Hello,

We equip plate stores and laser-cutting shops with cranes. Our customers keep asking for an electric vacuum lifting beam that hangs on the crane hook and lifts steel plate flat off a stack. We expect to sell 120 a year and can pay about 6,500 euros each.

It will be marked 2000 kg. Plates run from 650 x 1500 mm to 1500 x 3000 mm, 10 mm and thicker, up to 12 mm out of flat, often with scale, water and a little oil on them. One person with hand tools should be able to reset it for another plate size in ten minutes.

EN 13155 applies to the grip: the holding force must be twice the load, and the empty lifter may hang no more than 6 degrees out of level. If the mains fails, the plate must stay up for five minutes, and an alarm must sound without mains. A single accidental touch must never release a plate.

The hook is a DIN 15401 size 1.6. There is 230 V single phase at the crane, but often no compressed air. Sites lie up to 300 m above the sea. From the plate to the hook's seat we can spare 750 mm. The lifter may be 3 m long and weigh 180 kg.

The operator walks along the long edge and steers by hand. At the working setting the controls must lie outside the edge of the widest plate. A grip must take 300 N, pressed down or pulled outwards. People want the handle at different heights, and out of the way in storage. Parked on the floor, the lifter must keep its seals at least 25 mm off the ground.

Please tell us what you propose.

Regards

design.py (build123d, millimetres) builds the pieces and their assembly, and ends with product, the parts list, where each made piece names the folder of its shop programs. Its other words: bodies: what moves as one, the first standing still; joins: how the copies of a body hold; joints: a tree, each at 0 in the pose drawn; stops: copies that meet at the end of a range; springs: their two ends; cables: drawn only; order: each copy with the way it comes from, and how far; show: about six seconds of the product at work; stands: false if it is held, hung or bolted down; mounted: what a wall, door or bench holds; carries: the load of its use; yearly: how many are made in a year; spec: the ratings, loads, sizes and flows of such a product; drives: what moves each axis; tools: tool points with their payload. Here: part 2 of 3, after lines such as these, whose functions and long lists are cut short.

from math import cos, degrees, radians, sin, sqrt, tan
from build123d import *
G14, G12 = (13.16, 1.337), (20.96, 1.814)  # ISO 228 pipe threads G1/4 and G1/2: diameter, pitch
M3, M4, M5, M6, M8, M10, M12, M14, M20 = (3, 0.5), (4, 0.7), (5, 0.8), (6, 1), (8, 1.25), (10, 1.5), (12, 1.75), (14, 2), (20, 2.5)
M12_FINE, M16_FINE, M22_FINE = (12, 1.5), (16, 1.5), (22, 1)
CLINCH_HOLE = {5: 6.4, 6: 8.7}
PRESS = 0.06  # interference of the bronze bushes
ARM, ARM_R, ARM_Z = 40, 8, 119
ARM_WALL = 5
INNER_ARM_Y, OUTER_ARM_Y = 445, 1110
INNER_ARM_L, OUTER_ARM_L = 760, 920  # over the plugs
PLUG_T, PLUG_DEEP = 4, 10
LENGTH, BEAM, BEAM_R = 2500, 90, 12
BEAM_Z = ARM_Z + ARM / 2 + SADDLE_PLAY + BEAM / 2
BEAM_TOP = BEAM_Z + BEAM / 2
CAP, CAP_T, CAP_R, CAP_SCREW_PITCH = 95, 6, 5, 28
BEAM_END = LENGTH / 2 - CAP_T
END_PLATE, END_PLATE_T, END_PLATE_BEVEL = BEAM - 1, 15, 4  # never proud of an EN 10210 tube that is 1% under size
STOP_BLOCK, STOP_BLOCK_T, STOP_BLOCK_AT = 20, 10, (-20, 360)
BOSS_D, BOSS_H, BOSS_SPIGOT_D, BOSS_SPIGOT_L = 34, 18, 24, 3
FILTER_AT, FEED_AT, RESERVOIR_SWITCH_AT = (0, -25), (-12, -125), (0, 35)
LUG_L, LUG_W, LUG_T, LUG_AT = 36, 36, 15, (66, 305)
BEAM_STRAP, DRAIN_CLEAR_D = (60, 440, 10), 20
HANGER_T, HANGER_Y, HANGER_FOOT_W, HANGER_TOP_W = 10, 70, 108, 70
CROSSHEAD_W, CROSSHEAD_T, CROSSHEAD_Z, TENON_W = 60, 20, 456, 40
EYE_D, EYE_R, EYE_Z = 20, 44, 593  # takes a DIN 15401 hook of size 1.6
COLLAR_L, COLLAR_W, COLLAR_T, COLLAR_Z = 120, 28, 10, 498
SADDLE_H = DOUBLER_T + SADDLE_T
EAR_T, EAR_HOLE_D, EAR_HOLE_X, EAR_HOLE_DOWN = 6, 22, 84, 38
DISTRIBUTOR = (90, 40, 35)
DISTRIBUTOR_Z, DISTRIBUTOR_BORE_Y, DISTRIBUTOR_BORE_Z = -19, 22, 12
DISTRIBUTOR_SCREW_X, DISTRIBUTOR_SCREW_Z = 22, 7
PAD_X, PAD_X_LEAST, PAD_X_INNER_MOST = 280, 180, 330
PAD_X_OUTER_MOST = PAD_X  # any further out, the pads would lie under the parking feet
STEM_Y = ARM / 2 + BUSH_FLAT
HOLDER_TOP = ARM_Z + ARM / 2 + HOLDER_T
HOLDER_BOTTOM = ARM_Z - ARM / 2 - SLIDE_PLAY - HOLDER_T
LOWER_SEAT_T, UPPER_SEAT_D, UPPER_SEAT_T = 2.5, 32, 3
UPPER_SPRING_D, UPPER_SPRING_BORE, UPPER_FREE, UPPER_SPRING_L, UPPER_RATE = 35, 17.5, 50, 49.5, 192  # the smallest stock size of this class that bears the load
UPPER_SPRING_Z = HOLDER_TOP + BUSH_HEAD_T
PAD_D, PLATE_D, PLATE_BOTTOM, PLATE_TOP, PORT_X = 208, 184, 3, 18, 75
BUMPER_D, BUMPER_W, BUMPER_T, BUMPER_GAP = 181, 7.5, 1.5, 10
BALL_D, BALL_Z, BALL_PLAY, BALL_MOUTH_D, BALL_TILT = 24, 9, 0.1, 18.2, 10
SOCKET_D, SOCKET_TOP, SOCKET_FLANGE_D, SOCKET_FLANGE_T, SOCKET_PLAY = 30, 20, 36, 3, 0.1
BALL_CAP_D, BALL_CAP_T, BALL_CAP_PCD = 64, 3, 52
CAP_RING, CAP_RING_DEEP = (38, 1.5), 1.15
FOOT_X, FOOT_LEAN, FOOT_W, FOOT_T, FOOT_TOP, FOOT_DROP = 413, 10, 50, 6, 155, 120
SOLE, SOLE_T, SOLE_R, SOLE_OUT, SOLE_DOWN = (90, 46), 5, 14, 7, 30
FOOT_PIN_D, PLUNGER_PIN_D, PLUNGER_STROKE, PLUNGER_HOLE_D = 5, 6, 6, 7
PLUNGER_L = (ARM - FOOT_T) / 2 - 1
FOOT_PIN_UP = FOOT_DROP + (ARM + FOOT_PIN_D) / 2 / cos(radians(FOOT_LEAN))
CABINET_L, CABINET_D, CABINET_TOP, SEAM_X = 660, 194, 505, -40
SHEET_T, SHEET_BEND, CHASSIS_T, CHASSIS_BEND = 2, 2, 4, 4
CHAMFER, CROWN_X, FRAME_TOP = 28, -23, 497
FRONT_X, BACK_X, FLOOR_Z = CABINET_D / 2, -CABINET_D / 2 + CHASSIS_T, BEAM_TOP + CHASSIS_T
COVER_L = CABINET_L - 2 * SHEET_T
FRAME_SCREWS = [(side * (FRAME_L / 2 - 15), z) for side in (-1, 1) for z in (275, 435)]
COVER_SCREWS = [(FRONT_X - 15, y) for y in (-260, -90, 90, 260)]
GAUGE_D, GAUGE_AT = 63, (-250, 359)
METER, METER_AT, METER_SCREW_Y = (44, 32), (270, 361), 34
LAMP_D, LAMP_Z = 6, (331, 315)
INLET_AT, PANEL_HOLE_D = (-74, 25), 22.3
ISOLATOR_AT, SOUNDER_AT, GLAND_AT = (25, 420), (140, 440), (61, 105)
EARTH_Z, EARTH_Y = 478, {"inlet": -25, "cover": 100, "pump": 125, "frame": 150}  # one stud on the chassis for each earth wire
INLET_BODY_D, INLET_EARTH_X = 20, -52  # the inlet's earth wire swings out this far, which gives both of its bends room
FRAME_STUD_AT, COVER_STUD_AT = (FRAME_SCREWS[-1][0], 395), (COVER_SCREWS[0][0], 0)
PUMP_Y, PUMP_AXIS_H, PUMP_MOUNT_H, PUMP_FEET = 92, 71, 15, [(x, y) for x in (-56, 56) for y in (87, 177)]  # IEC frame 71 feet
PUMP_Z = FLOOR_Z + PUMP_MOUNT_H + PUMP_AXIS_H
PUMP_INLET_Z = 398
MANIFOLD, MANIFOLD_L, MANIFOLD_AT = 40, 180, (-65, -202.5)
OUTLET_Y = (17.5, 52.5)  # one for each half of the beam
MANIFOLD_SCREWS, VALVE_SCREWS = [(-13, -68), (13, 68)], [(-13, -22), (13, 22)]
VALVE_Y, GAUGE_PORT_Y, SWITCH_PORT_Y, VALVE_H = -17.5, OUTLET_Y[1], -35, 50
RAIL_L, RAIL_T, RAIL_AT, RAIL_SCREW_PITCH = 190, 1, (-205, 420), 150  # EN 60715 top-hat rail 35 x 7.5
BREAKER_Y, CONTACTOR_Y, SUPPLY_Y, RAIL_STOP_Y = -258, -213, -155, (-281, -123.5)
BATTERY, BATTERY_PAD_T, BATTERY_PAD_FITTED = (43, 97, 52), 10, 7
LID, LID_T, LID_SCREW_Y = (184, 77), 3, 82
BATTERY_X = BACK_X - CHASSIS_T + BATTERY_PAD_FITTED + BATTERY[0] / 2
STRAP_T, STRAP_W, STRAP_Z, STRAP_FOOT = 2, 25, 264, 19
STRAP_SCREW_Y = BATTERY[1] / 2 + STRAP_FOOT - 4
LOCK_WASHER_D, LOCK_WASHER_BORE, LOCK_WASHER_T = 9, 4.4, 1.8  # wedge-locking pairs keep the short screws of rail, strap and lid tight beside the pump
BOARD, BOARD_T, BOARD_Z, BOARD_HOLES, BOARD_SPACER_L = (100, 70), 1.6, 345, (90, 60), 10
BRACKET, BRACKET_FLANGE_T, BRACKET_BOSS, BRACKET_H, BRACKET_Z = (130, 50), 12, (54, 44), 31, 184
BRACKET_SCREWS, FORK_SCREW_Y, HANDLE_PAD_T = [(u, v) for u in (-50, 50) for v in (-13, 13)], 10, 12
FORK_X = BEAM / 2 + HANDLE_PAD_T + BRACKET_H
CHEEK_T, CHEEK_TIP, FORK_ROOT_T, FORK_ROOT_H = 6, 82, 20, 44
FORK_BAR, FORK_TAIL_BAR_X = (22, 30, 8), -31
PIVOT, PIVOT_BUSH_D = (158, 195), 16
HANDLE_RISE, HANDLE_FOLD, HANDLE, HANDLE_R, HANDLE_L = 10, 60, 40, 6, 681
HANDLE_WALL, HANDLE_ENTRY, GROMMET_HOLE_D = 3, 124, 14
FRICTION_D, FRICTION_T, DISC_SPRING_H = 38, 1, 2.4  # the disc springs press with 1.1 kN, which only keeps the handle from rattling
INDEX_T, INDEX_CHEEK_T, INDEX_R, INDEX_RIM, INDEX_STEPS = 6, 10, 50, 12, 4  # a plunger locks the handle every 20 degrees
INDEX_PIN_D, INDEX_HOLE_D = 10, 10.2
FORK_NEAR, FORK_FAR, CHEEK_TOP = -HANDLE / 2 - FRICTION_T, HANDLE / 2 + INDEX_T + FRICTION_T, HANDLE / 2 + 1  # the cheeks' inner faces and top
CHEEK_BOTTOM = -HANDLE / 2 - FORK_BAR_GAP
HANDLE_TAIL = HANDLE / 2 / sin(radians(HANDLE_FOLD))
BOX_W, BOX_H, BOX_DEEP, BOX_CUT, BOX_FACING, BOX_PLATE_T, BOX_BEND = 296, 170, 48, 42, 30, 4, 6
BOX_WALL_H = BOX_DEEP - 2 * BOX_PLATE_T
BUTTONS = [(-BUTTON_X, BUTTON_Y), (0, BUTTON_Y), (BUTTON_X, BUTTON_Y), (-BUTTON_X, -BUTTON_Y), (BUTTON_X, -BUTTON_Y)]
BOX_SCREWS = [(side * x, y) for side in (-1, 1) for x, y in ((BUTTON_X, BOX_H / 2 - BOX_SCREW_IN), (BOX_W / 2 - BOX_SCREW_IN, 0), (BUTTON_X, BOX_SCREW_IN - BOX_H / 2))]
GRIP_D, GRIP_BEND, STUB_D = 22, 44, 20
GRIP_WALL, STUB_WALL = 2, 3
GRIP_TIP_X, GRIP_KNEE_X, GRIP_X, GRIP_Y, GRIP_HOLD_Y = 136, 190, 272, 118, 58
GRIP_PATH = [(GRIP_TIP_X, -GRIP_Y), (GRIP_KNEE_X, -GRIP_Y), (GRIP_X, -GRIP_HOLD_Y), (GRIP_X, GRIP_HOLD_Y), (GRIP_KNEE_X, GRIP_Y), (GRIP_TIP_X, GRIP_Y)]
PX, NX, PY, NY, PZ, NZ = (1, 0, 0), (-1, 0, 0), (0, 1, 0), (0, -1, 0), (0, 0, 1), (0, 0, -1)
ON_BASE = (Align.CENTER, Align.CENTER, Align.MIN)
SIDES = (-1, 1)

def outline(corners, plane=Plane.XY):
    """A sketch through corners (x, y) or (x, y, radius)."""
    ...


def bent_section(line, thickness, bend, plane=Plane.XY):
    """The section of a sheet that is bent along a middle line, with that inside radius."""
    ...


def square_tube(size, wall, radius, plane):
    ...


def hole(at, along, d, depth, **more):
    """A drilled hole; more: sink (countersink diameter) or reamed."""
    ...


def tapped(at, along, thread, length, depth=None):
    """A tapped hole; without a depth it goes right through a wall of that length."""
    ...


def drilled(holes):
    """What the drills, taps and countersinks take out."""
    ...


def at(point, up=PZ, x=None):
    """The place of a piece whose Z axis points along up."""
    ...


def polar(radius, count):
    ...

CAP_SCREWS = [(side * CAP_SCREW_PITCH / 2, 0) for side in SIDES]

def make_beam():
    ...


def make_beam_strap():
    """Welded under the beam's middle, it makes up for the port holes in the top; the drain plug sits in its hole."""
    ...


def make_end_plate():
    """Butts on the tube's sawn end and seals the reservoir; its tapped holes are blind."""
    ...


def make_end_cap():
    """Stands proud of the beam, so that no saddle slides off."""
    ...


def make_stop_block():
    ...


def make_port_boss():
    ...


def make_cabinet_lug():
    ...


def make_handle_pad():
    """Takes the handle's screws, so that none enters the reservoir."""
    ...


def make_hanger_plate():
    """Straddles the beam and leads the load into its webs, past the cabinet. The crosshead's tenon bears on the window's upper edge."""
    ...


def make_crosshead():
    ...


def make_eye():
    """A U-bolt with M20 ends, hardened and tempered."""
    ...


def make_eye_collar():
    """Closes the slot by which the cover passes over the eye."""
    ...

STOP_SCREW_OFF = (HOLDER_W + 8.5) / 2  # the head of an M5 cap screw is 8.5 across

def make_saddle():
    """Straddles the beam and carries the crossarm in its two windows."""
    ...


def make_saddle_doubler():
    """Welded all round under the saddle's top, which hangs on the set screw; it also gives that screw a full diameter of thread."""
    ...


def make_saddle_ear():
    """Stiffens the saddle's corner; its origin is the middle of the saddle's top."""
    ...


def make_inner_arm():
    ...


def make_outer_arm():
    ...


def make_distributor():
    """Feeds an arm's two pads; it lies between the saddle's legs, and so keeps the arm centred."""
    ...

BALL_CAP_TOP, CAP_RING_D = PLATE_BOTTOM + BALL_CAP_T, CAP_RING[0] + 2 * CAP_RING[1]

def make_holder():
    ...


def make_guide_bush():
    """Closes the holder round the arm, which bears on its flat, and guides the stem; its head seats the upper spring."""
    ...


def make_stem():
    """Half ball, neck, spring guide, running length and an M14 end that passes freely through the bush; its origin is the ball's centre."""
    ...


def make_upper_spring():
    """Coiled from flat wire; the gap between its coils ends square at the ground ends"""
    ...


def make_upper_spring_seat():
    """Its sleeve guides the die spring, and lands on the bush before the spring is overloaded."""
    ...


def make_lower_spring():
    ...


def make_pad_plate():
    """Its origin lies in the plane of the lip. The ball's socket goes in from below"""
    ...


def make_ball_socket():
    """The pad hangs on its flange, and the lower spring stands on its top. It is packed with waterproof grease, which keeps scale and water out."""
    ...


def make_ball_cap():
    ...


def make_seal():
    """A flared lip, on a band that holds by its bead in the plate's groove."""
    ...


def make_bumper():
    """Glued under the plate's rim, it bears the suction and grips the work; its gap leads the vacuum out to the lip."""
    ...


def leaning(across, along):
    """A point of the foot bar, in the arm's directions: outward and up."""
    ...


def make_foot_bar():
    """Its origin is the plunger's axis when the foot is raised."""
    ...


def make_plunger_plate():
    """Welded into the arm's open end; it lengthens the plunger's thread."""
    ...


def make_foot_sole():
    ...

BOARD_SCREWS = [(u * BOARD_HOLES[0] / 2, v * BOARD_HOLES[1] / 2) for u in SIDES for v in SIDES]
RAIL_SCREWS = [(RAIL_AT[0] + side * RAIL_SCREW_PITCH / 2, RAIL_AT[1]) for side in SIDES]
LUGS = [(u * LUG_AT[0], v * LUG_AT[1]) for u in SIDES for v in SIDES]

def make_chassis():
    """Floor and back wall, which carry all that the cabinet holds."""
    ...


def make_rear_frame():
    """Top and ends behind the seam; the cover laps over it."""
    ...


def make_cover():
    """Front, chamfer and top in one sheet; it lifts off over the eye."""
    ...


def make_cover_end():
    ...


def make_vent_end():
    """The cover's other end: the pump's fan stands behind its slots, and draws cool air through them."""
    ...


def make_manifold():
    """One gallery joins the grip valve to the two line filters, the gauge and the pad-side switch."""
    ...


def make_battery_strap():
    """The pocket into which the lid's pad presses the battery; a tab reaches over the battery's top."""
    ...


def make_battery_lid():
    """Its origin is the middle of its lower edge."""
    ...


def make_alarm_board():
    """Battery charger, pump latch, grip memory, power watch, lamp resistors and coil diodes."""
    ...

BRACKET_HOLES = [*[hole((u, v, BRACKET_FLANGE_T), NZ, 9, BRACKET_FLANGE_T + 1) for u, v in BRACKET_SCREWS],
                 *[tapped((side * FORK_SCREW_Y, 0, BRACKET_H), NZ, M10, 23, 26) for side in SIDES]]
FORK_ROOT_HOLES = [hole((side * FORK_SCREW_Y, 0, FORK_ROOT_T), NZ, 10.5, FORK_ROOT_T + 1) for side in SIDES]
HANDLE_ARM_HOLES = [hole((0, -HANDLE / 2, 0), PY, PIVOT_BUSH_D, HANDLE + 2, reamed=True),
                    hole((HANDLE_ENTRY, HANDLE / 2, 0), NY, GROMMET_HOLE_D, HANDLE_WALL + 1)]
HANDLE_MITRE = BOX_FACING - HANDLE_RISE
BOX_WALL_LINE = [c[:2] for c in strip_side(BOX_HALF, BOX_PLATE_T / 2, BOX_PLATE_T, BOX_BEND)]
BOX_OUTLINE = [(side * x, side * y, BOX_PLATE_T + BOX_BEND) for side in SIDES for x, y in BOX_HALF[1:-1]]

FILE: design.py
STUB_L, STUB_VENT_D = GRIP_X - BOX_W / 2, 5
PIVOT_BUSH_L = HANDLE + INDEX_T - 1
INDEX_PLACES = [(INDEX_R * cos(a), -INDEX_R * sin(a)) for a in (radians(HANDLE_FOLD * k / (INDEX_STEPS - 1)) for k in range(INDEX_STEPS))]
INDEX_PIVOT_HOLES = [hole((0, 0, INDEX_T), NZ, PIVOT_BUSH_D, INDEX_T + 2, reamed=True)]
INDEX_PLATE_HOLES = [hole((x, y, INDEX_T), NZ, INDEX_HOLE_D, INDEX_T + 1) for x, y in INDEX_PLACES]
INDEX_CHEEK_HOLES = [tapped((*INDEX_PLACES[0], INDEX_CHEEK_T), NZ, M16_FINE, INDEX_CHEEK_T)]


def make_handle_bracket():
    with BuildPart() as bracket:
        with BuildSketch():
            RectangleRounded(*BRACKET, 4)
        extrude(amount=BRACKET_FLANGE_T)
        with BuildSketch():
            RectangleRounded(*BRACKET_BOSS, 4)
        extrude(amount=BRACKET_H)
        add(drilled(BRACKET_HOLES), mode=Mode.SUBTRACT)
    return bracket.part


def make_fork_cheek(thickness=CHEEK_T):
    """Its origin is the pivot, and X runs along the resting arm."""
    rise = radians(HANDLE_RISE)
    root = [((FORK_X - PIVOT[0]) / cos(rise) + up * tan(rise), up) for up in (CHEEK_TOP, CHEEK_BOTTOM)]
    with BuildPart() as cheek:
        extrude(outline([*root, (CHEEK_TIP, CHEEK_BOTTOM), (CHEEK_TIP - 8, CHEEK_TOP, 8)]), thickness, dir=PZ)
        Hole(5.15)
    return cheek.part


def make_index_cheek():
    """The fork's far cheek, which takes the plunger's thread."""
    with BuildPart() as cheek:
        add(make_fork_cheek(INDEX_CHEEK_T))
        add(drilled(INDEX_CHEEK_HOLES), mode=Mode.SUBTRACT)
    return cheek.part


def make_index_plate():
    """Welded to the arm's far side, with a hole for each height of the handle; its origin is the pivot."""
    with BuildPart() as plate:
        with BuildSketch():
            Circle(FRICTION_D / 2)
            with BuildLine():
                rim = CenterArc((0, 0), INDEX_R, 0, -HANDLE_FOLD)
                Polyline(rim @ 1, (0, 0), rim @ 0)
            offset(make_face(mode=Mode.PRIVATE), INDEX_RIM, mode=Mode.ADD)
        extrude(amount=INDEX_T)
        add(drilled(INDEX_PIVOT_HOLES + INDEX_PLATE_HOLES), mode=Mode.SUBTRACT)
    return plate.part


def make_fork_root():
    with BuildPart() as root:
        with Locations(((FORK_NEAR + FORK_FAR) / 2, 0)):
            Box(FORK_FAR - FORK_NEAR, FORK_ROOT_H, FORK_ROOT_T, align=ON_BASE)
        add(drilled(FORK_ROOT_HOLES), mode=Mode.SUBTRACT)
    return root.part


def make_fork_bar():
    """Two under each cheek: unlocked, the arm sinks onto the front pair, and folded, its tail meets the rear pair. None ties the cheeks, which must close on the friction washers."""
    with BuildPart() as bar:
        Box(*FORK_BAR, align=ON_BASE)
    return bar.part


def make_handle_arm():
    """Mitred for the control box, and at its tail for the folding stop."""
    with BuildPart() as arm:
        extrude(square_tube(HANDLE, HANDLE_WALL, HANDLE_R, Plane.YZ.offset(-HANDLE)), HANDLE_L + 2 * HANDLE, dir=PX)
        split(bisect_by=Plane((-HANDLE_TAIL, 0, 0), z_dir=(sin(radians(HANDLE_FOLD)), 0, cos(radians(HANDLE_FOLD)))), keep=Keep.TOP)
        split(bisect_by=Plane((HANDLE_L, 0, 0), z_dir=(cos(radians(HANDLE_MITRE)), 0, sin(radians(HANDLE_MITRE)))), keep=Keep.BOTTOM)
        add(drilled(HANDLE_ARM_HOLES), mode=Mode.SUBTRACT)
    return arm.part


def make_pivot_bush():
    bore, seat = 5.1, (PIVOT_BUSH_D + PRESS) / 2
    with BuildPart() as bush:
        revolve(outline([(bore, 0), (seat, 0), (seat, PIVOT_BUSH_L - 0.8), (seat - 0.3, PIVOT_BUSH_L), (bore, PIVOT_BUSH_L)], Plane.XZ), Axis.Z)
    return bush.part


def make_box_back():
    with BuildPart() as back:
        extrude(outline(BOX_OUTLINE), BOX_PLATE_T, dir=PZ)
        Hole(GROMMET_HOLE_D / 2)  # cable way
        with Locations(*BOX_SCREWS):
            Hole(2.25)
    return back.part


def make_box_wall():
    """Half of the control box's rim."""
    with BuildPart() as wall:
        extrude(bent_section(BOX_WALL_LINE, BOX_PLATE_T, BOX_BEND), BOX_WALL_H, dir=PZ)
        with Locations(at((BOX_W / 2, 0, BOX_WALL_H / 2), PX)):
            Hole(STUB_VENT_D / 2, BOX_PLATE_T)  # vents the stub
    return wall.part


def make_button_panel():
    with BuildPart() as panel:
        extrude(outline(BOX_OUTLINE), BOX_PLATE_T, dir=PZ)
        with Locations(*BUTTONS):
            Hole(PANEL_HOLE_D / 2)
        with Locations(*BOX_SCREWS):
            Hole(2.25)
    return panel.part


def make_grip_stub():
    with BuildPart() as stub:
        with BuildSketch(Plane.YZ):
            Circle(STUB_D / 2)
            Circle(STUB_D / 2 - STUB_WALL, mode=Mode.SUBTRACT)
        extrude(amount=STUB_L)
        with Locations(at((STUB_L, 0, 0), PY)):
            Cylinder(GRIP_D / 2, 2 * STUB_D, mode=Mode.SUBTRACT)
    return stub.part


def make_grip():
    with BuildPart() as grip:
        with BuildLine() as path:
            FilletPolyline(*GRIP_PATH, radius=GRIP_BEND)
        with BuildSketch(Plane(GRIP_PATH[0], z_dir=PX)):
            Circle(GRIP_D / 2)
            Circle(GRIP_D / 2 - GRIP_WALL, mode=Mode.SUBTRACT)
        sweep(path=path.line)
    return grip.part


# ---------------------------------------------------------------- standard parts
def stack(*steps, bore=0):
    """A round part of steps (diameter, from z, to z); a fourth word "hex" makes the diameter a size across flats."""
    with BuildPart() as part:
        for d, low, high, *kind in steps:
            with BuildSketch(Plane.XY.offset(low)):
                RegularPolygon(d / 2, 6, major_radius=False) if kind else Circle(d / 2)
            extrude(amount=high - low)
        if bore:
            Hole(bore / 2, max(abs(z) for step in steps for z in step[1:3]) + 1)
    return part.part


def screw(side, key, top):
    with BuildPart() as part:
        revolve(outline(side, Plane.XZ), Axis.Z)
        with BuildSketch(Plane.XY.offset(top)):
            RegularPolygon(key / 2, 6, major_radius=False)
        extrude(amount=-0.6 * key, mode=Mode.SUBTRACT)
    return part.part


def cap_screw(d, length):
    head, key = {4: (7, 3), 5: (8.5, 4), 6: (10, 5), 8: (13, 6), 10: (16, 8)}[d]
    return screw([(0, -length), (d / 2, -length), (d / 2, 0), (head / 2, 0), (head / 2, d, d / 10), (0, d)], key, d)


def button_screw(d, length):
    head, key = {3: (5.7, 2), 4: (7.6, 2.5), 5: (9.5, 3), 10: (17.5, 6)}[d]
    return screw([(0, -length), (d / 2, -length), (d / 2, 0), (head / 2, 0), (head / 2, 0.1 * d), (0.66 * d, 0.55 * d, 0.5 * d), (0, 0.55 * d)], key, 0.55 * d)


def sunk_screw(d, length):
    return screw([(0, -length), (d / 2, -length), (d / 2, -0.62 * d), (1.12 * d, 0), (0, 0)], 2 * d / 3, 0)


def set_screw(d, length):
    return screw([(0, -length), (d / 2 - 0.6, -length), (d / 2, 0.6 - length), (d / 2, 0), (0, 0)], d / 2, 0)


def lock_nut(d):
    flats, high, top = {5: (8, 4.7, 6.2), 6: (10, 5.2, 7), 10: (16, 8.4, 11.4), 14: (21, 12.8, 17), 20: (30, 18, 24)}[d]
    return stack((flats, 0, high, "hex"), (0.9 * flats, high, top), bore=d)


def washer(d):
    bore, outside, thick = {4: (4.3, 9, 0.8), 5: (5.3, 10, 1), 14: (15, 28, LOWER_SEAT_T), 20: (21, 37, 3)}[d]
    return stack((outside, 0, thick), bore=bore)


def make_lock_washer():
    """A glued pair, drawn as one ring without its cams and teeth"""
    return stack((LOCK_WASHER_D, 0, LOCK_WASHER_T), bore=LOCK_WASHER_BORE)


def clinch_nut(d):
    body, high = {5: (8.7, 2), 6: (11, 4)}[d]
    return stack((CLINCH_HOLE[d], -0.9, 0), (body, 0, high), bore=d)


def o_ring(bore, cord):
    with BuildPart() as ring:
        Torus((bore + cord) / 2, cord / 2)
    return ring.part


# ---------------------------------------------------------------- bought units; a threaded one has its origin where it seats
# The levers, caps and spools of valves, buttons and switchgear are drawn in one piece with their unit, and the two disc springs as one flat ring
STUD_L, FITTING_L, ELBOW_H, ELBOW_L, BALL_VALVE_L = 9, 24, 14, 24, 55
BRANCH_PITCH, FEED_ELBOW_H, FEED_ELBOW_L = 18, 22, 28
CHECK_VALVE_L, FILTER_L, LINE_FILTER_L, SWITCH_L = 42, 52, 80, 62
MAIN_HOSE_D, ARM_HOSE_D, PAD_HOSE_D, GAUGE_HOSE_D = 12, 10, 8, 6
BUTTON_DEEP, GAUGE_DEEP = 32, 30


def make_arm_plug():
    inside = ARM - 2 * ARM_WALL
    with BuildPart() as plug:
        with BuildSketch():
            RectangleRounded(ARM, ARM, ARM_R)
        extrude(amount=PLUG_T)
        fillet(plug.edges().group_by(Axis.Z)[-1], 2)
        with BuildSketch():
            RectangleRounded(inside + 0.08, inside + 0.08, ARM_R - ARM_WALL + 0.04)
            Rectangle(inside - 5, inside - 5, mode=Mode.SUBTRACT)
        extrude(amount=-PLUG_DEEP)
    return plug.part


def make_port_plug():
    return screw([(0, -8), (G14[0] / 2, -8), (G14[0] / 2, 0), (8, 0), (8, 2), (0, 2)], 6, 2)


def straight_fitting(hose):
    with BuildPart() as fitting:
        add(stack((G14[0], -STUD_L, 0), (17, 0, 8, "hex"), (hose + 6, 8, FITTING_L), bore=hose - 2))
        with Locations((0, 0, FITTING_L)):
            Hole(hose / 2, 14)
    return fitting.part


def elbow_fitting(hose, outlets=1):
    """Each hose leaves along X."""
    heights = [ELBOW_H + k * BRANCH_PITCH for k in range(outlets)]
    with BuildPart() as elbow:
        add(stack((G14[0], -STUD_L, 0), (15, 0, 5, "hex"), (hose + 6, 5, heights[-1] + hose / 2 + 3)))
        with Locations(*[at((0, 0, z), PX) for z in heights]):
            Cylinder(hose / 2 + 2.5, ELBOW_L, align=ON_BASE)
            Cylinder(hose / 2, ELBOW_L, align=ON_BASE, mode=Mode.SUBTRACT)
        with Locations((0, 0, -STUD_L)):
            Cylinder(hose / 2 - 0.5, STUD_L + heights[-1] + 2, align=ON_BASE, mode=Mode.SUBTRACT)
    return elbow.part


def make_feed_elbow():
    """The hose leaves along X."""
    with BuildPart() as elbow:
        add(stack((G12[0], -12, 0), (24, 0, 8, "hex"), (22, 8, FEED_ELBOW_H + 11)))
        with Locations(at((0, 0, FEED_ELBOW_H), PX)):
            Cylinder(MAIN_HOSE_D / 2 + 3.5, FEED_ELBOW_L, align=ON_BASE)
            Cylinder(MAIN_HOSE_D / 2, FEED_ELBOW_L, align=ON_BASE, mode=Mode.SUBTRACT)
        add(stack((14, -12, FEED_ELBOW_H + 7)), mode=Mode.SUBTRACT)
    return elbow.part


def make_ball_valve():
    """Shuts off a pad that misses the plate. Drawn open, with its lever on the Y side."""
    with BuildPart() as valve:
        add(stack((G14[0], -STUD_L, 0), (19, 0, 36, "hex"), (14, 36, BALL_VALVE_L), bore=PAD_HOSE_D))
        with Locations(at((0, 9, 18), PY)):
            Cylinder(5, 6, align=ON_BASE)
        with Locations((0, 17, 25)):
            Box(8, 5, 26)
    return valve.part


def make_plunger_body():
    """Its tip stands just clear of the foot bar."""
    with BuildPart() as body:
        add(stack((M12_FINE[0], -PLUNGER_L, 0), (19, 0, 6, "hex"), (14, 6, 12, "hex"), bore=PLUNGER_PIN_D + 0.1))
        with Locations((0, 0, -8)):
            Cylinder(4.1, 4 + PLUNGER_STROKE, align=ON_BASE, mode=Mode.SUBTRACT)
    return body.part


def make_plunger_pin():
    return stack((PLUNGER_PIN_D, -PLUNGER_L - PLUNGER_STROKE, 12.2), (8, -8, -4), (14, 12.2, 21), (24, 21, 29))


def make_index_body():
    """Its tip is flush with the cheek's inner face."""
    with BuildPart() as body:
        add(stack((M16_FINE[0], -INDEX_CHEEK_T, 0), (24, 0, 8, "hex"), (17, 8, 16, "hex"), bore=INDEX_PIN_D + 0.1))
        with Locations((0, 0, -4)):
            Cylinder(6.1, 4 + PLUNGER_STROKE, align=ON_BASE, mode=Mode.SUBTRACT)
    return body.part


def make_index_pin():
    return stack((INDEX_PIN_D, -INDEX_CHEEK_T - PLUNGER_STROKE, 16.2), (12, -4, 0), (16, 16.2, 24), (28, 24, 32))


def make_pump_motor():
    """The pump's parts have their origin on its axis, at the face of its head; Z runs toward the fan, and Y up."""
    with BuildPart() as motor:
        add(stack((130, 70, 80), (112, 80, 190)))
        with BuildSketch(Plane.XY.offset(80)):
            with PolarLocations(59, 24, 7.5):
                Rectangle(10, 2.5)
        extrude(amount=108)
        with Locations((0, -PUMP_AXIS_H, 132)):
            Box(136, 8, 110, align=(Align.CENTER, Align.MIN, Align.CENTER))
            Box(70, 26, 100, align=(Align.CENTER, Align.MIN, Align.CENTER))
        with Locations((0, 77, 135)):  # terminal box
            Box(76, 50, 76)
        with Locations(*[at((-x, 8 - PUMP_AXIS_H, y), PY) for x, y in PUMP_FEET]):
            Hole(3.5, 8)
        add(stack((17, 70, 190), (35, 72, 83), (35, 177, 188), (92, 86, 174)), mode=Mode.SUBTRACT)
    return motor.part


def make_pump_head():
    inlet = PUMP_INLET_Z - PUMP_Z
    with BuildPart() as head:
        add(stack((116, 0, 70), *[(130, z, z + 4) for z in range(0, 61, 12)]))
        with Locations((0, inlet - 6, 20)):
            Box(30, 42, 40)
        with Locations(at((32, 45, 54), PY)):  # exhaust with oil mist filter
            Cylinder(15, 42, align=ON_BASE)
        with Locations((0, -58, 0)):  # oil sump
            Box(92, 40, 70, align=ON_BASE)
        with Locations(at((46, -60, 52), PX), at((46, -70, 16), PX)):  # its sight glass and its plug
            Cylinder(8, 5, align=ON_BASE)
        with Locations((0, -59, 5)):
            Box(82, 28, 60, align=ON_BASE, mode=Mode.SUBTRACT)
        with Locations((0, 5, 12)):  # the vane chamber is eccentric
            Cylinder(39, 48, align=ON_BASE, mode=Mode.SUBTRACT)
        add(stack((15.2, 50, 70)), mode=Mode.SUBTRACT)
        with Locations((0, inlet, 0)):
            Cylinder(MAIN_HOSE_D / 2, 34, align=ON_BASE, mode=Mode.SUBTRACT)
        with Locations(at((0, 30, 26), PY)):
            Cylinder(6, inlet - 30, align=ON_BASE, mode=Mode.SUBTRACT)
        with Locations(at((30, 20, 54), PY)):
            Cylinder(4, 70, align=ON_BASE, mode=Mode.SUBTRACT)
    return head.part


def make_pump_guard():
    with BuildPart() as guard:
        add(stack((134, 188, 228)))
        fillet(guard.edges().group_by(Axis.Z)[-1], 6)
        add(stack((130, 190, 222), (112, 188, 190)), mode=Mode.SUBTRACT)
        with BuildSketch(Plane.XY.offset(222)):
            for row in range(-4, 5):
                with Locations((0, 11 * row)):
                    Rectangle(2 * sqrt(54 ** 2 - (11 * row) ** 2), 6)
        extrude(amount=6, mode=Mode.SUBTRACT)
    return guard.part


def make_pump_rotor():
    """Vane rotor with its four vanes drawn in, shaft, cage and fan."""
    with BuildPart() as rotor:
        add(stack((67, 12.2, 59.8), (15, 59.8, 212), (55, 100, 160), (108, 196, 198)))
        with BuildSketch(Plane.XY.offset(198)):
            with PolarLocations(34, 7):
                Rectangle(38, 2)
        extrude(amount=18)
        with BuildSketch(Plane.XY.offset(12.2)):
            with PolarLocations(24, 4):
                Rectangle(22, 5)
                Rectangle(22, 4, mode=Mode.SUBTRACT)
        extrude(amount=47.6, mode=Mode.SUBTRACT)
    return rotor.part


def make_check_valve():
    return stack((G12[0], -10, 0), (24, 0, 10, "hex"), (26, 10, 26), (20, 26, CHECK_VALVE_L), bore=MAIN_HOSE_D)


def make_filter():
    """Keeps the reservoir's rust from the check valve and the pump."""
    with BuildPart() as pot:
        add(stack((G12[0], -12, 0), (27, 0, 7, "hex"), (48, 7, 40), (27, 40, FILTER_L, "hex")))
        add(stack((14, -12, 10), (44, 10, 37), (G12[0], 37, FILTER_L)), mode=Mode.SUBTRACT)
    return pot.part


def make_line_filter():
    """Keeps the work's scale from the grip valve. It hangs under the cabinet, where its clear bowl is seen and emptied."""
    with BuildPart() as pot:
        add(stack((G14[0], -STUD_L, 0), (17, 0, 12, "hex"), (26, 12, 64), (16, 64, LINE_FILTER_L)))
        add(stack((8, -STUD_L, 15), (22, 15, 61), (ARM_HOSE_D, 61, LINE_FILTER_L)), mode=Mode.SUBTRACT)
    return pot.part


def make_vacuum_switch():
    return stack((G14[0], -8, 0), (22, 0, 10, "hex"), (30, 10, 46), (22, 46, SWITCH_L))


def make_grip_valve():
    """Drawn gripping: its port on the X side is open to the one underneath."""
    with BuildPart() as valve:
        Box(MANIFOLD, 60, VALVE_H, align=ON_BASE)
        with Locations((0, -44, 25.5), (0, 44, 25.5)):  # coils
            Box(34, 28, 35)
        with Locations(at((0, 0, VALVE_H / 2), PX)):
            Cylinder(10, MANIFOLD / 2 + 9, align=ON_BASE)
            Cylinder(MAIN_HOSE_D / 2, MANIFOLD, align=ON_BASE, mode=Mode.SUBTRACT)
        with Locations(at((0, -20, 12), PX)):  # vent silencer
            Cylinder(6, MANIFOLD / 2 + 14, align=ON_BASE)
        add(stack((11, 0, VALVE_H / 2 + 4)), mode=Mode.SUBTRACT)
        add(stack((18.4, 0, 1.55), bore=13.2), mode=Mode.SUBTRACT)
        with Locations(*VALVE_SCREWS):
            Hole(2.75)
    return valve.part


def make_rail():
    with BuildPart() as rail:
        extrude(bent_section([(-17.5, 7), (-13, 7), (-13, 0.5), (13, 0.5), (13, 7), (17.5, 7)], RAIL_T, 0.8, Plane.YZ), RAIL_L / 2, both=True)
        with Locations((-RAIL_SCREW_PITCH / 2, 0), (RAIL_SCREW_PITCH / 2, 0)):
            Hole(2.6)
    return rail.part


def rail_seat(wide):
    """The room that the rail takes in what clips on it."""
    with BuildPart() as seat:
        Box(wide, 32, 6.5, align=ON_BASE)
        with Locations((0, 0, 6.5)):
            Box(wide, 35, 1, align=ON_BASE)
    return seat.part


def make_rail_stop():
    with BuildPart() as stop:
        with Locations((0, 0, 3)):
            Box(9.5, 44, 32, align=ON_BASE)
        add(rail_seat(9.5), mode=Mode.SUBTRACT)
    return stop.part


def rail_unit(wide, high, deep, nose, under=0):
    """Switchgear that clips on the rail; under: an overload relay plugged on below."""
    with BuildPart() as unit:
        with Locations((0, -under / 2, 3)):
            Box(wide, high + under, deep - nose - 3, align=ON_BASE)
        with Locations((0, 0, deep - nose)):
            Box(wide, 45, nose, align=ON_BASE)
        add(rail_seat(wide), mode=Mode.SUBTRACT)
        with Locations(*[(x * wide / 4, y, deep - nose) for x in SIDES for y in (high / 2 - 8, 8 - high / 2 - under)]):
            Hole(3, 4)
    return unit.part


def make_isolator():
    """Its origin is the wall's inner face, and its neck reaches out along Z."""
    with BuildPart() as body:
        Box(48, 48, 45, align=(Align.CENTER, Align.CENTER, Align.MAX))
        add(stack((M22_FINE[0], 0, 10), bore=8.1))
    return body.part


def make_isolator_knob():
    with BuildPart() as knob:
        add(stack((8, 0.2, 10.2), (21, 10.2, 16)))
        with Locations((0, 0, 16)):
            Box(7, 19, 14, align=ON_BASE)
    return knob.part


def make_battery():
    with BuildPart() as battery:
        Box(*BATTERY, align=ON_BASE)
        fillet(battery.edges().group_by(Axis.Z)[-1], 2.5)
        with Locations((-10, -35, BATTERY[2]), (-10, 35, BATTERY[2])):
            Box(5, 1, 6, align=ON_BASE)
    return battery.part


def make_battery_pad():
    with BuildPart() as pad:
        Box(90, 40, BATTERY_PAD_T, align=ON_BASE)
    return pad.part


def make_gauge():
    """Its origin is the panel's face; two studs behind take the clamp."""
    with BuildPart() as gauge:
        add(stack((GAUGE_D + 7, 0, 3), (GAUGE_D, -GAUGE_DEEP, 0), (14, -GAUGE_DEEP - 20, -GAUGE_DEEP)))
        add(stack((GAUGE_D - 4, 0, 1.5), (GAUGE_D - 6, 1.5, 3), (GAUGE_HOSE_D, -GAUGE_DEEP - 20, -GAUGE_DEEP)), mode=Mode.SUBTRACT)
        with Locations((-20, 0, -GAUGE_DEEP - 12), (20, 0, -GAUGE_DEEP - 12)):
            Cylinder(M5[0] / 2, 12, align=ON_BASE)
    return gauge.part


def make_gauge_dial():
    with BuildPart() as dial:
        Cylinder(GAUGE_D / 2 - 2, 1.5, align=ON_BASE)
        with BuildSketch(Plane.XY.offset(1.5)):
            with PolarLocations(25, 11, -45, 270, endpoint=True):
                Rectangle(4, 0.6)
        extrude(amount=-0.3, mode=Mode.SUBTRACT)
        with BuildSketch(Plane.XY.offset(1.5)):
            Circle(2.5)
            Rectangle(21, 1.2, rotation=-45, align=(Align.MIN, Align.CENTER))
        extrude(amount=0.6)
    return dial.part


def make_gauge_clamp():
    leg, back = GAUGE_D / 2 + 4, -GAUGE_DEEP - 2
    with BuildPart() as clamp:
        extrude(bent_section([(-leg, -SHEET_T), (-leg, back), (leg, back), (leg, -SHEET_T)], 2, 1, Plane.XZ), 11, both=True)
        Hole(7.5)
        with Locations((-20, 0), (20, 0)):
            Hole(2.75)
    return clamp.part


def make_meter():
    """Its origin is the panel's inner face."""
    with BuildPart() as meter:
        with BuildSketch():
            RectangleRounded(*METER, 5)
        extrude(amount=SHEET_T + 0.5)
        extrude(outline([(u * (METER[0] / 2 + 1), v * (METER[1] / 2 + 2)) for u, v in ((-1, -1), (1, -1), (1, 1), (-1, 1))]), 18, dir=NZ)
        with BuildSketch():
            SlotCenterToCenter(2 * METER_SCREW_Y, 12)
        extrude(amount=-6)
        with Locations((-METER_SCREW_Y, 0), (METER_SCREW_Y, 0)):
            Hole(M3[0] / 2)
    return meter.part


def make_button():
    with BuildPart() as button:
        add(stack((25, 0, 2), (M22_FINE[0], -14, 0), (20, -BUTTON_DEEP, -14)))
        chamfer(button.edges().group_by(Axis.Z)[-1], 1)
        add(stack((20, 1, 2), bore=18.6), mode=Mode.SUBTRACT)
    return button.part


def grommet(seat, wall, bore):
    return stack((seat + 5, 0, 2), (seat, -wall, 0), (seat + 1.4, -wall - 1.5, -wall), bore=bore)


# ---------------------------------------------------------------- places
ARM_YS = [-OUTER_ARM_Y, -INNER_ARM_Y, INNER_ARM_Y, OUTER_ARM_Y]
OUTER_YS, INNER_YS = (-OUTER_ARM_Y, OUTER_ARM_Y), (-INNER_ARM_Y, INNER_ARM_Y)
STATIONS = [(side, y) for y in ARM_YS for side in SIDES]
FEET = [(side, y) for y in OUTER_YS for side in SIDES]
HOLDERS = [Location((side * PAD_X, y, ARM_Z), (0, 0, 180 * (y > 0))) for side, y in STATIONS]  # each web faces its end of the beam
PADS = [place * Pos(0, STEM_Y, -ARM_Z) for place in HOLDERS]
FOOT_PLACES = [at((side * FOOT_X, y, ARM_Z), (0, -side, 0), (side, 0, 0)) for side, y in FEET]
BEAM_ENDS = [at((0, side * BEAM_END, BEAM_Z), (0, side, 0)) for side in SIDES]
DISTRIBUTORS = [Pos(0, y + ARM / 2, ARM_Z + DISTRIBUTOR_Z) for y in ARM_YS]
ARM_PORTS = {y: d * at((0, DISTRIBUTOR[1], DISTRIBUTOR_BORE_Z), PY, NX) for y, d in zip(ARM_YS, DISTRIBUTORS)}
PUMP_PLACE = at((0, PUMP_Y, PUMP_Z), PY, NX)
MANIFOLD_PLACE = Pos(*MANIFOLD_AT, FLOOR_Z)
VALVE_PLACE = MANIFOLD_PLACE * Pos(0, VALVE_Y, MANIFOLD)
BOARD_PLACE = at((BACK_X + BOARD_SPACER_L, 0, BOARD_Z), PX)
GAUGE_PLACE, METER_PLACE = at((FRONT_X, *GAUGE_AT), PX), at((FRONT_X - SHEET_T, *METER_AT), PX)
ISOLATOR_PLACE = at((BACK_X, *ISOLATOR_AT), NX)
BOND_STUDS = [at((BACK_X, *FRAME_STUD_AT), PX), Pos(*COVER_STUD_AT, FLOOR_Z)]
EARTH_SEATS = [at((BACK_X, y, EARTH_Z), PX) for y in EARTH_Y.values()] + [stud * Pos(0, 0, SHEET_T) for stud in BOND_STUDS]
RAIL_SEATS = [at((BACK_X + RAIL_T, y, z), PX) for y, z in RAIL_SCREWS]
STRAP_SEATS = [at((BACK_X + STRAP_T, side * STRAP_SCREW_Y, STRAP_Z), PX) for side in SIDES]
LID_SEATS = [at((BACK_X - CHASSIS_T - LID_T, side * LID_SCREW_Y, STRAP_Z), NX) for side in SIDES]
BRACKET_PLACE = at((BEAM / 2 + HANDLE_PAD_T, 0, BRACKET_Z), PX)
FORK_OUTSIDE = (FORK_NEAR - CHEEK_T, FORK_FAR + INDEX_CHEEK_T)
FORK_BARS = [(x, y - side * FORK_BAR[1] / 2) for x in (CHEEK_TIP - FORK_BAR[0] / 2, FORK_TAIL_BAR_X) for side, y in zip(SIDES, FORK_OUTSIDE)]
HANDLE_PLACE = Location((PIVOT[0], 0, PIVOT[1]), (0, -HANDLE_RISE, 0))
INDEX_PLACE = HANDLE_PLACE * at((INDEX_R, FORK_OUTSIDE[1], 0), PY)
BOX_PLACE = HANDLE_PLACE * at((HANDLE_L, 0, 0), (cos(radians(HANDLE_MITRE)), 0, sin(radians(HANDLE_MITRE))))
BOX_SIDES = [BOX_PLACE * Rot(0, 0, turn) for turn in (0, 180)]


def arm_length(y):
    return OUTER_ARM_L if y in OUTER_YS else INNER_ARM_L


def pad_most(y):
    return PAD_X_OUTER_MOST if y in OUTER_YS else PAD_X_INNER_MOST


def copies(piece, places):
    return [place * piece for place in places]


if __name__ == "__main__":
    assembly = Compound(children=[
        Pos(0, 0, BEAM_Z) * make_beam(),  # Beam-1
        Pos(0, 0, BEAM_Z - BEAM / 2 - BEAM_STRAP[2]) * make_beam_strap(),  # Beam strap-1
        *copies(make_end_plate(), [end * Pos(0, 0, -END_PLATE_T) for end in BEAM_ENDS]),  # End plate
        *copies(make_end_cap(), BEAM_ENDS),  # End cap
        *copies(sunk_screw(6, 12), [end * Pos(x, y, CAP_T) for end in BEAM_ENDS for x, y in CAP_SCREWS]),  # End cap screw
        *copies(make_stop_block(), [Pos(STOP_BLOCK_AT[0], side * STOP_BLOCK_AT[1], BEAM_TOP) for side in SIDES]),  # Stop block
        *copies(make_port_boss(), [Pos(x, y, BEAM_TOP) for x, y in (FILTER_AT, FEED_AT)]),  # Port boss
        *copies(make_cabinet_lug(), [at((u * BEAM / 2, v * LUG_AT[1], BEAM_TOP - LUG_T), PZ, (u, 0, 0)) for u in SIDES for v in SIDES]),  # Cabinet lug
        BRACKET_PLACE * Pos(0, 0, -HANDLE_PAD_T) * make_handle_pad(),  # Handle pad-1
        *copies(make_hanger_plate(), [at((0, side * HANGER_Y, BEAM_TOP), (0, side, 0), (-side, 0, 0)) for side in SIDES]),  # Hanger plate
        Pos(0, 0, CROSSHEAD_Z) * make_crosshead(),  # Crosshead-1
        Pos(0, 0, EYE_Z) * make_eye(),  # Eye-1

        Pos(0, 0, COLLAR_Z) * make_eye_collar(),  # Eye collar-1
        *copies(stack((30, 0, 10, "hex"), bore=20), [Pos(0, side * EYE_R, CROSSHEAD_Z + CROSSHEAD_T) for side in SIDES]),  # Eye jam nut
        *copies(washer(20), [at((0, side * EYE_R, CROSSHEAD_Z), NZ) for side in SIDES]),  # Eye washer
        *copies(lock_nut(20), [at((0, side * EYE_R, CROSSHEAD_Z - 3), NZ) for side in SIDES]),  # Eye nut
        at((0, 0, BEAM_Z - BEAM / 2), NZ) * make_port_plug(),  # Drain plug-1

        *copies(make_outer_arm(), [Pos(0, y, ARM_Z) for y in OUTER_YS]),  # Outer arm
        *copies(make_inner_arm(), [Pos(0, y, ARM_Z) for y in INNER_YS]),  # Inner arm
        *copies(make_arm_plug(), [at((side * (arm_length(y) / 2 - PLUG_T), y, ARM_Z), (side, 0, 0)) for side, y in STATIONS]),  # Arm plug
        *copies(make_saddle(), [Pos(0, y, BEAM_TOP) for y in ARM_YS]),  # Saddle
        *copies(make_saddle_doubler(), [Pos(0, y, BEAM_TOP) for y in ARM_YS]),  # Saddle doubler
        *copies(make_saddle_ear(), [at((0, y + side * EAR_T / 2, BEAM_TOP + SADDLE_H), (0, -side, 0), (side, 0, 0)) for side, y in STATIONS]),  # Saddle ear
        *copies(set_screw(12, 16), [Pos(0, y, BEAM_TOP + 16) for y in ARM_YS]),  # Saddle screw
        *copies(make_distributor(), DISTRIBUTORS),  # Distributor
        *copies(cap_screw(5, 45), [at((side * DISTRIBUTOR_SCREW_X, y + ARM / 2 + DISTRIBUTOR[1], ARM_Z + DISTRIBUTOR_SCREW_Z), PY) for side, y in STATIONS]),  # Distributor screw
        *copies(elbow_fitting(ARM_HOSE_D), [ARM_PORTS[y] for y in OUTER_YS]),  # Arm elbow
        *copies(elbow_fitting(ARM_HOSE_D, 2), [ARM_PORTS[y] for y in INNER_YS]),  # Arm branch
        *copies(make_ball_valve(), [d * at((side * DISTRIBUTOR[0] / 2, DISTRIBUTOR_BORE_Y, DISTRIBUTOR_BORE_Z), (side, 0, 0), (0, 0, -side)) for d in DISTRIBUTORS for side in SIDES]),  # Ball valve
        *copies(cap_screw(5, 6), [at((side * x, y, ARM_Z - ARM / 2), NZ) for side, y in STATIONS for x in (PAD_X_LEAST - STOP_SCREW_OFF, pad_most(y) + STOP_SCREW_OFF)]),  # Stop screw

        *copies(make_holder(), HOLDERS),  # Holder
        *copies(set_screw(8, 10), [holder * at((0, -ARM / 2 - 10, 0), NY) for holder in HOLDERS]),  # Holder screw
        *copies(make_guide_bush(), [pad * Pos(0, 0, HOLDER_TOP) for pad in PADS]),  # Guide bush
        *copies(make_stem(), [pad * Pos(0, 0, BALL_Z) for pad in PADS]),  # Stem
        *copies(make_upper_spring(), [pad * Pos(0, 0, UPPER_SPRING_Z) for pad in PADS]),  # Upper spring
        *copies(make_lower_spring(), [pad * Pos(0, 0, SOCKET_TOP) for pad in PADS]),  # Lower spring
        *copies(washer(14), [pad * Pos(0, 0, HOLDER_BOTTOM - LOWER_SEAT_T) for pad in PADS]),  # Lower spring seat
        *copies(make_upper_spring_seat(), [pad * Pos(0, 0, UPPER_SPRING_Z + UPPER_SPRING_L) for pad in PADS]),  # Upper spring seat
        *copies(lock_nut(14), [pad * Pos(0, 0, UPPER_SPRING_Z + UPPER_SPRING_L + UPPER_SEAT_T) for pad in PADS]),  # Stem nut
        *copies(make_pad_plate(), PADS),  # Pad plate
        *copies(make_ball_socket(), PADS),  # Ball socket
        *copies(make_seal(), PADS),  # Seal
        *copies(make_bumper(), [pad * Pos(0, 0, PLATE_BOTTOM - BUMPER_T) for pad in PADS]),  # Bumper
        *copies(make_ball_cap(), [pad * Pos(0, 0, PLATE_BOTTOM) for pad in PADS]),  # Ball cap
        *copies(o_ring(*CAP_RING), [pad * Pos(0, 0, BALL_CAP_TOP + CAP_RING_DEEP / 2) for pad in PADS]),  # Cap O-ring
        *copies(sunk_screw(3, 8), [pad * at((x, y, PLATE_BOTTOM), NZ) for pad in PADS for x, y in polar(BALL_CAP_PCD / 2, 3)]),  # Ball cap screw
        *copies(elbow_fitting(PAD_HOSE_D), [at(pad.position + (-side * PORT_X, 0, PLATE_TOP), PZ, PY) for pad, (side, y) in zip(PADS, STATIONS)]),  # Pad elbow
        *copies(make_port_plug(), [at(pad.position + (side * PORT_X, 0, PLATE_TOP)) for pad, (side, y) in zip(PADS, STATIONS)]),  # Pad plug

        *copies(make_foot_bar(), [foot * Pos(0, 0, -FOOT_T / 2) for foot in FOOT_PLACES]),  # Foot bar
        *copies(make_foot_sole(), [Pos(side * (FOOT_X + SOLE_OUT), y, ARM_Z - SOLE_DOWN - SOLE_T) for side, y in FEET]),  # Foot sole
        *copies(stack((FOOT_PIN_D, -7, 7), bore=3), [foot * Pos(*leaning(0, FOOT_PIN_UP)) for foot in FOOT_PLACES]),  # Foot pin
        *copies(make_plunger_plate(), [at((side * FOOT_X, y + ARM / 2 - ARM_WALL, ARM_Z), NY, (side, 0, 0)) for side, y in FEET]),  # Plunger plate
        *copies(make_plunger_body(), [at((side * FOOT_X, y + ARM / 2, ARM_Z), PY) for side, y in FEET]),  # Plunger body
        *copies(make_plunger_pin(), [at((side * FOOT_X, y + ARM / 2, ARM_Z), PY) for side, y in FEET]),  # Plunger pin

        make_chassis(),  # Chassis-1
        *copies(clinch_nut(6), [Pos(x, y, FLOOR_Z) for x, y in LUGS]),  # Chassis nut
        *copies(cap_screw(6, 25), [at((x, y, BEAM_TOP - LUG_T), NZ) for x, y in LUGS]),  # Chassis screw
        make_rear_frame(),  # Rear frame-1
        *copies(clinch_nut(5), [at((BACK_X + SHEET_T, y, z), PX) for y, z in FRAME_SCREWS]),  # Frame nut
        *copies(button_screw(5, 10), [at((BACK_X - CHASSIS_T, y, z), NX) for y, z in FRAME_SCREWS]),  # Frame screw
        make_cover(),  # Cover-1
        at((0, -COVER_L / 2, 0), NY) * make_cover_end(),  # Cover end-1
        at((0, CABINET_L / 2, 0), NY) * make_vent_end(),  # Vent end-1
        *copies(clinch_nut(5), [Pos(x, y, FLOOR_Z + SHEET_T) for x, y in COVER_SCREWS]),  # Cover nut
        *copies(button_screw(5, 10), [at((x, y, BEAM_TOP), NZ) for x, y in COVER_SCREWS]),  # Cover screw
        GAUGE_PLACE * make_gauge(),  # Gauge-1
        GAUGE_PLACE * make_gauge_dial(),  # Gauge dial-1
        GAUGE_PLACE * make_gauge_clamp(),  # Gauge clamp-1
        *copies(lock_nut(5), [GAUGE_PLACE * at((side * 20, 0, -GAUGE_DEEP - 3), NZ) for side in SIDES]),  # Gauge nut
        METER_PLACE * make_meter(),  # Battery meter-1
        *copies(button_screw(3, 8), [METER_PLACE * Pos(side * METER_SCREW_Y, 0, SHEET_T) for side in SIDES]),  # Meter screw
        at((FRONT_X, METER_AT[0], LAMP_Z[0]), PX) * stack((8, 0, 1.5), (LAMP_D, -10, 0)),  # Green lamp-1
        at((FRONT_X, METER_AT[0], LAMP_Z[1]), PX) * stack((8, 0, 1.5), (LAMP_D, -10, 0)),  # Red lamp-1
        *copies(stack((8, 0, 2, "hex"), bore=LAMP_D), [at((FRONT_X - SHEET_T, METER_AT[0], z), NX) for z in LAMP_Z]),  # Lamp nut
        Pos(*INLET_AT, FRAME_TOP) * stack((26, 0, 4), (22, 4, 22), (M22_FINE[0], -12, 0), (INLET_BODY_D, -25, -12)),  # Mains inlet-1
        at((BACK_X - CHASSIS_T, *SOUNDER_AT), NX) * stack((29, 0, 10), (M22_FINE[0], -14, 0), (20, -35, -14)),  # Sounder-1
        *copies(stack((25, 0, 3, "hex"), bore=22), [at((*INLET_AT, FRAME_TOP - SHEET_T), NZ), at((BACK_X, *SOUNDER_AT), PX), ISOLATOR_PLACE * Pos(0, 0, CHASSIS_T)]),  # Panel nut
        ISOLATOR_PLACE * make_isolator(),  # Isolator-1
        ISOLATOR_PLACE * make_isolator_knob(),  # Isolator knob-1
        *copies(button_screw(5, 16), [at((BACK_X - CHASSIS_T, y, EARTH_Z), NX) for y in EARTH_Y.values()]),  # Earth stud
        *copies(stack((M5[0], 0, 12)), BOND_STUDS),  # Bond stud
        *copies(washer(5), EARTH_SEATS),  # Earth washer
        *copies(lock_nut(5), [seat * Pos(0, 0, 1) for seat in EARTH_SEATS]),  # Earth nut
        at((*GLAND_AT, BEAM_TOP), NZ) * stack((12, -8, 0), (15, 0, 3.5, "hex"), (12, 3.5, 5.5), (16.7, 5.5, 22), bore=7),  # Handle gland-1
        Pos(*GLAND_AT, FLOOR_Z) * stack((17, 0, 4, "hex"), bore=12),  # Gland nut-1

        PUMP_PLACE * make_pump_motor(),  # Pump motor-1
        PUMP_PLACE * stack((92 + PRESS, 92, 168), bore=56),  # Pump stator-1
        PUMP_PLACE * make_pump_head(),  # Pump head-1
        PUMP_PLACE * make_pump_guard(),  # Pump fan guard-1
        *copies(stack((35, 0, 11), bore=15.05), [PUMP_PLACE * Pos(0, 0, z) for z in (72, 177)]),  # Pump bearing
        PUMP_PLACE * make_pump_rotor(),  # Pump rotor-1
        *copies(stack((M6[0], -16, PUMP_MOUNT_H + 16), (25, 0, PUMP_MOUNT_H)), [Pos(x, PUMP_Y + y, FLOOR_Z) for x, y in PUMP_FEET]),  # Pump mount
        *copies(lock_nut(6), [at((x, PUMP_Y + y, z), up) for z, up in ((FLOOR_Z + PUMP_MOUNT_H + 8, PZ), (BEAM_TOP, NZ)) for x, y in PUMP_FEET]),  # Pump nut
        Pos(*FILTER_AT, BEAM_TOP + BOSS_H) * make_filter(),  # Filter-1
        Pos(*FILTER_AT, BEAM_TOP + BOSS_H + FILTER_L) * make_check_valve(),  # Check valve-1
        Pos(*FEED_AT, BEAM_TOP + BOSS_H) * make_feed_elbow(),  # Feed elbow-1
        *copies(make_vacuum_switch(), [Pos(*RESERVOIR_SWITCH_AT, BEAM_TOP), MANIFOLD_PLACE * at((MANIFOLD / 2, SWITCH_PORT_Y, MANIFOLD / 2), PX)]),  # Vacuum switch
        MANIFOLD_PLACE * make_manifold(),  # Manifold-1
        *copies(washer(4), [MANIFOLD_PLACE * Pos(x, y, MANIFOLD) for x, y in MANIFOLD_SCREWS]),  # Manifold washer
        *copies(cap_screw(4, 45), [MANIFOLD_PLACE * Pos(x, y, MANIFOLD + 0.8) for x, y in MANIFOLD_SCREWS]),  # Manifold screw
        *copies(make_port_plug(), [MANIFOLD_PLACE * at((0, side * MANIFOLD_L / 2, MANIFOLD / 2), (0, side, 0)) for side in SIDES]),  # Manifold plug
        *copies(make_line_filter(), [MANIFOLD_PLACE * at((0, y, 0), NZ) for y in OUTLET_Y]),  # Line filter
        MANIFOLD_PLACE * Pos(0, GAUGE_PORT_Y, MANIFOLD) * straight_fitting(GAUGE_HOSE_D),  # Gauge fitting-1
        VALVE_PLACE * make_grip_valve(),  # Grip valve-1
        VALVE_PLACE * Pos(0, 0, 0.78) * o_ring(14, 2),  # Valve O-ring-1
        *copies(cap_screw(5, 60), [VALVE_PLACE * Pos(x, y, VALVE_H) for x, y in VALVE_SCREWS]),  # Valve screw
        at((BACK_X, *RAIL_AT), PX) * make_rail(),  # Rail-1
        *copies(make_lock_washer(), RAIL_SEATS + STRAP_SEATS + LID_SEATS),  # Lock washer
        *copies(button_screw(4, 8), [seat * Pos(0, 0, LOCK_WASHER_T) for seat in RAIL_SEATS]),  # Rail screw
        *copies(make_rail_stop(), [at((BACK_X, y, RAIL_AT[1]), PX) for y in RAIL_STOP_Y]),  # Rail stop
        at((BACK_X, BREAKER_Y, RAIL_AT[1]), PX) * rail_unit(36, 85, 75, 22),  # Breaker-1
        at((BACK_X, CONTACTOR_Y, RAIL_AT[1]), PX) * rail_unit(45, 75, 90, 10, 48),  # Contactor-1
        at((BACK_X, SUPPLY_Y, RAIL_AT[1]), PX) * rail_unit(53, 90, 60, 14),  # Power supply-1
        at((BACK_X - CHASSIS_T, 0, BEAM_TOP), NX, NY) * make_battery_lid(),  # Battery lid-1
        *copies(button_screw(4, 10), [seat * Pos(0, 0, LOCK_WASHER_T) for seat in LID_SEATS]),  # Lid screw
        at((BACK_X - CHASSIS_T, 0, STRAP_Z), PX) * make_battery_pad(),  # Battery pad-1
        Pos(BATTERY_X, 0, FLOOR_Z) * make_battery(),  # Battery-1
        at((BACK_X, 0, STRAP_Z), PX) * make_battery_strap(),  # Battery strap-1
        *copies(button_screw(4, 8), [seat * Pos(0, 0, LOCK_WASHER_T) for seat in STRAP_SEATS]),  # Strap screw
        BOARD_PLACE * make_alarm_board(),  # Alarm board-1
        *copies(stack((5.5, 0, BOARD_SPACER_L, "hex"), bore=M3[0]), [BOARD_PLACE * Pos(u, v, -BOARD_SPACER_L) for u, v in BOARD_SCREWS]),  # Board spacer
        *copies(button_screw(3, 8), [BOARD_PLACE * at((u, v, -BOARD_SPACER_L - CHASSIS_T), NZ) for u, v in BOARD_SCREWS]),  # Spacer screw
        *copies(button_screw(3, 6), [BOARD_PLACE * Pos(u, v, BOARD_T) for u, v in BOARD_SCREWS]),  # Board screw

        BRACKET_PLACE * make_handle_bracket(),  # Handle bracket-1
        *copies(cap_screw(8, 20), [BRACKET_PLACE * Pos(u, v, BRACKET_FLANGE_T) for u, v in BRACKET_SCREWS]),  # Bracket screw
        BRACKET_PLACE * Pos(0, 0, BRACKET_H) * make_fork_root(),  # Fork root-1
        *copies(button_screw(10, 40), [BRACKET_PLACE * Pos(side * FORK_SCREW_Y, 0, BRACKET_H + FORK_ROOT_T) for side in SIDES]),  # Fork screw
        HANDLE_PLACE * at((0, FORK_NEAR, 0), NY) * make_fork_cheek(),  # Fork cheek-1
        HANDLE_PLACE * at((0, FORK_OUTSIDE[1], 0), NY) * make_index_cheek(),  # Index cheek-1
        *copies(make_fork_bar(), [HANDLE_PLACE * Pos(x, y, CHEEK_BOTTOM - FORK_BAR[2]) for x, y in FORK_BARS]),  # Fork bar
        *copies(stack((FRICTION_D, 0, FRICTION_T), bore=10.5), [HANDLE_PLACE * at((0, y, 0), (0, -side, 0)) for side, y in zip(SIDES, (FORK_NEAR, FORK_FAR))]),  # Friction washer
        HANDLE_PLACE * at((0, FORK_OUTSIDE[0], 0), NY) * button_screw(10, 80),  # Pivot bolt-1
        HANDLE_PLACE * at((0, FORK_OUTSIDE[1], 0), PY) * stack((23, 0, DISC_SPRING_H), bore=10.2),  # Disc springs-1
        HANDLE_PLACE * at((0, FORK_OUTSIDE[1] + DISC_SPRING_H, 0), PY) * lock_nut(10),  # Pivot nut-1
        INDEX_PLACE * make_index_body(),  # Index body-1
        INDEX_PLACE * make_index_pin(),  # Index pin-1
        HANDLE_PLACE * make_handle_arm(),  # Handle arm-1
        HANDLE_PLACE * at((0, HANDLE / 2 + INDEX_T, 0), NY) * make_index_plate(),  # Index plate-1
        HANDLE_PLACE * at((0, (INDEX_T - PIVOT_BUSH_L) / 2, 0), PY) * make_pivot_bush(),  # Pivot bush-1
        HANDLE_PLACE * at((HANDLE_ENTRY, HANDLE / 2, 0), PY) * grommet(GROMMET_HOLE_D, HANDLE_WALL, 8),  # Grommet-1
        BOX_PLACE * Pos(0, 0, BOX_PLATE_T) * grommet(GROMMET_HOLE_D, BOX_PLATE_T, 7),  # Cord grip-1
        BOX_PLACE * make_box_back(),  # Box back-1
        *copies(make_box_wall(), [side * Pos(0, 0, BOX_PLATE_T) for side in BOX_SIDES]),  # Box wall
        BOX_PLACE * Pos(0, 0, BOX_DEEP - BOX_PLATE_T) * make_button_panel(),  # Button panel-1
        *copies(stack((7, 0, BOX_WALL_H, "hex"), bore=M4[0]), [BOX_PLACE * Pos(x, y, BOX_PLATE_T) for x, y in BOX_SCREWS]),  # Box spacer
        *copies(button_screw(4, 10), [BOX_PLACE * at((x, y, z), up) for z, up in ((BOX_DEEP, PZ), (0, NZ)) for x, y in BOX_SCREWS]),  # Panel screw
        *copies(make_button(), [BOX_PLACE * Pos(x, y, BOX_DEEP) for x, y in BUTTONS]),  # Button
        *copies(stack((25, 0, 3, "hex"), bore=22), [BOX_PLACE * at((x, y, BOX_DEEP - BOX_PLATE_T), NZ) for x, y in BUTTONS]),  # Button nut
        *copies(make_grip_stub(), [side * Pos(BOX_W / 2, 0, BOX_DEEP / 2) for side in BOX_SIDES]),  # Grip stub
        *copies(make_grip(), [side * Pos(0, 0, BOX_DEEP / 2) for side in BOX_SIDES]),  # Grip
        *copies(stack((GRIP_D, 0, 3), (GRIP_D - 2 * GRIP_WALL + 0.08, -12, 0)), [side * at((GRIP_TIP_X, end * GRIP_Y, BOX_DEEP / 2), NX) for side in BOX_SIDES for end in SIDES]),  # Grip plug
    ])


# ---------------------------------------------------------------- product
BLACK, WHITE, ZINC, BLACKENED = "#262626 paint", "#e6e6e4 paint", "zinc steel", "blackened steel"
HOSE, LEAD, EARTH = "#d9dde0 plastic", "black rubber", "#7a9a20 plastic"
S235, S355, DC01, ALUMINIUM = "mild steel S235", "structural steel S355", "steel DC01", "aluminium 6061-T6"
PUMP = "oil-sealed rotary vane vacuum pump 8 m3/h, 2 mbar absolute, for continuous running, with gas ballast, oil mist filter and motor 230 V 370 W 1400 rpm"
PLUNGER = "spring index plunger M12x1.5, pin 6 mm, stroke 6, with rest position and lock nut"
INDEX = "spring index plunger M16x1.5, hardened pin 10 mm, stroke 6, with lock nut"
DIE_SPRING = f"die spring JIS B 5012 medium load, red, {UPPER_SPRING_D} x {UPPER_SPRING_BORE}, free length {UPPER_FREE}, {UPPER_RATE} N/mm, ground ends"
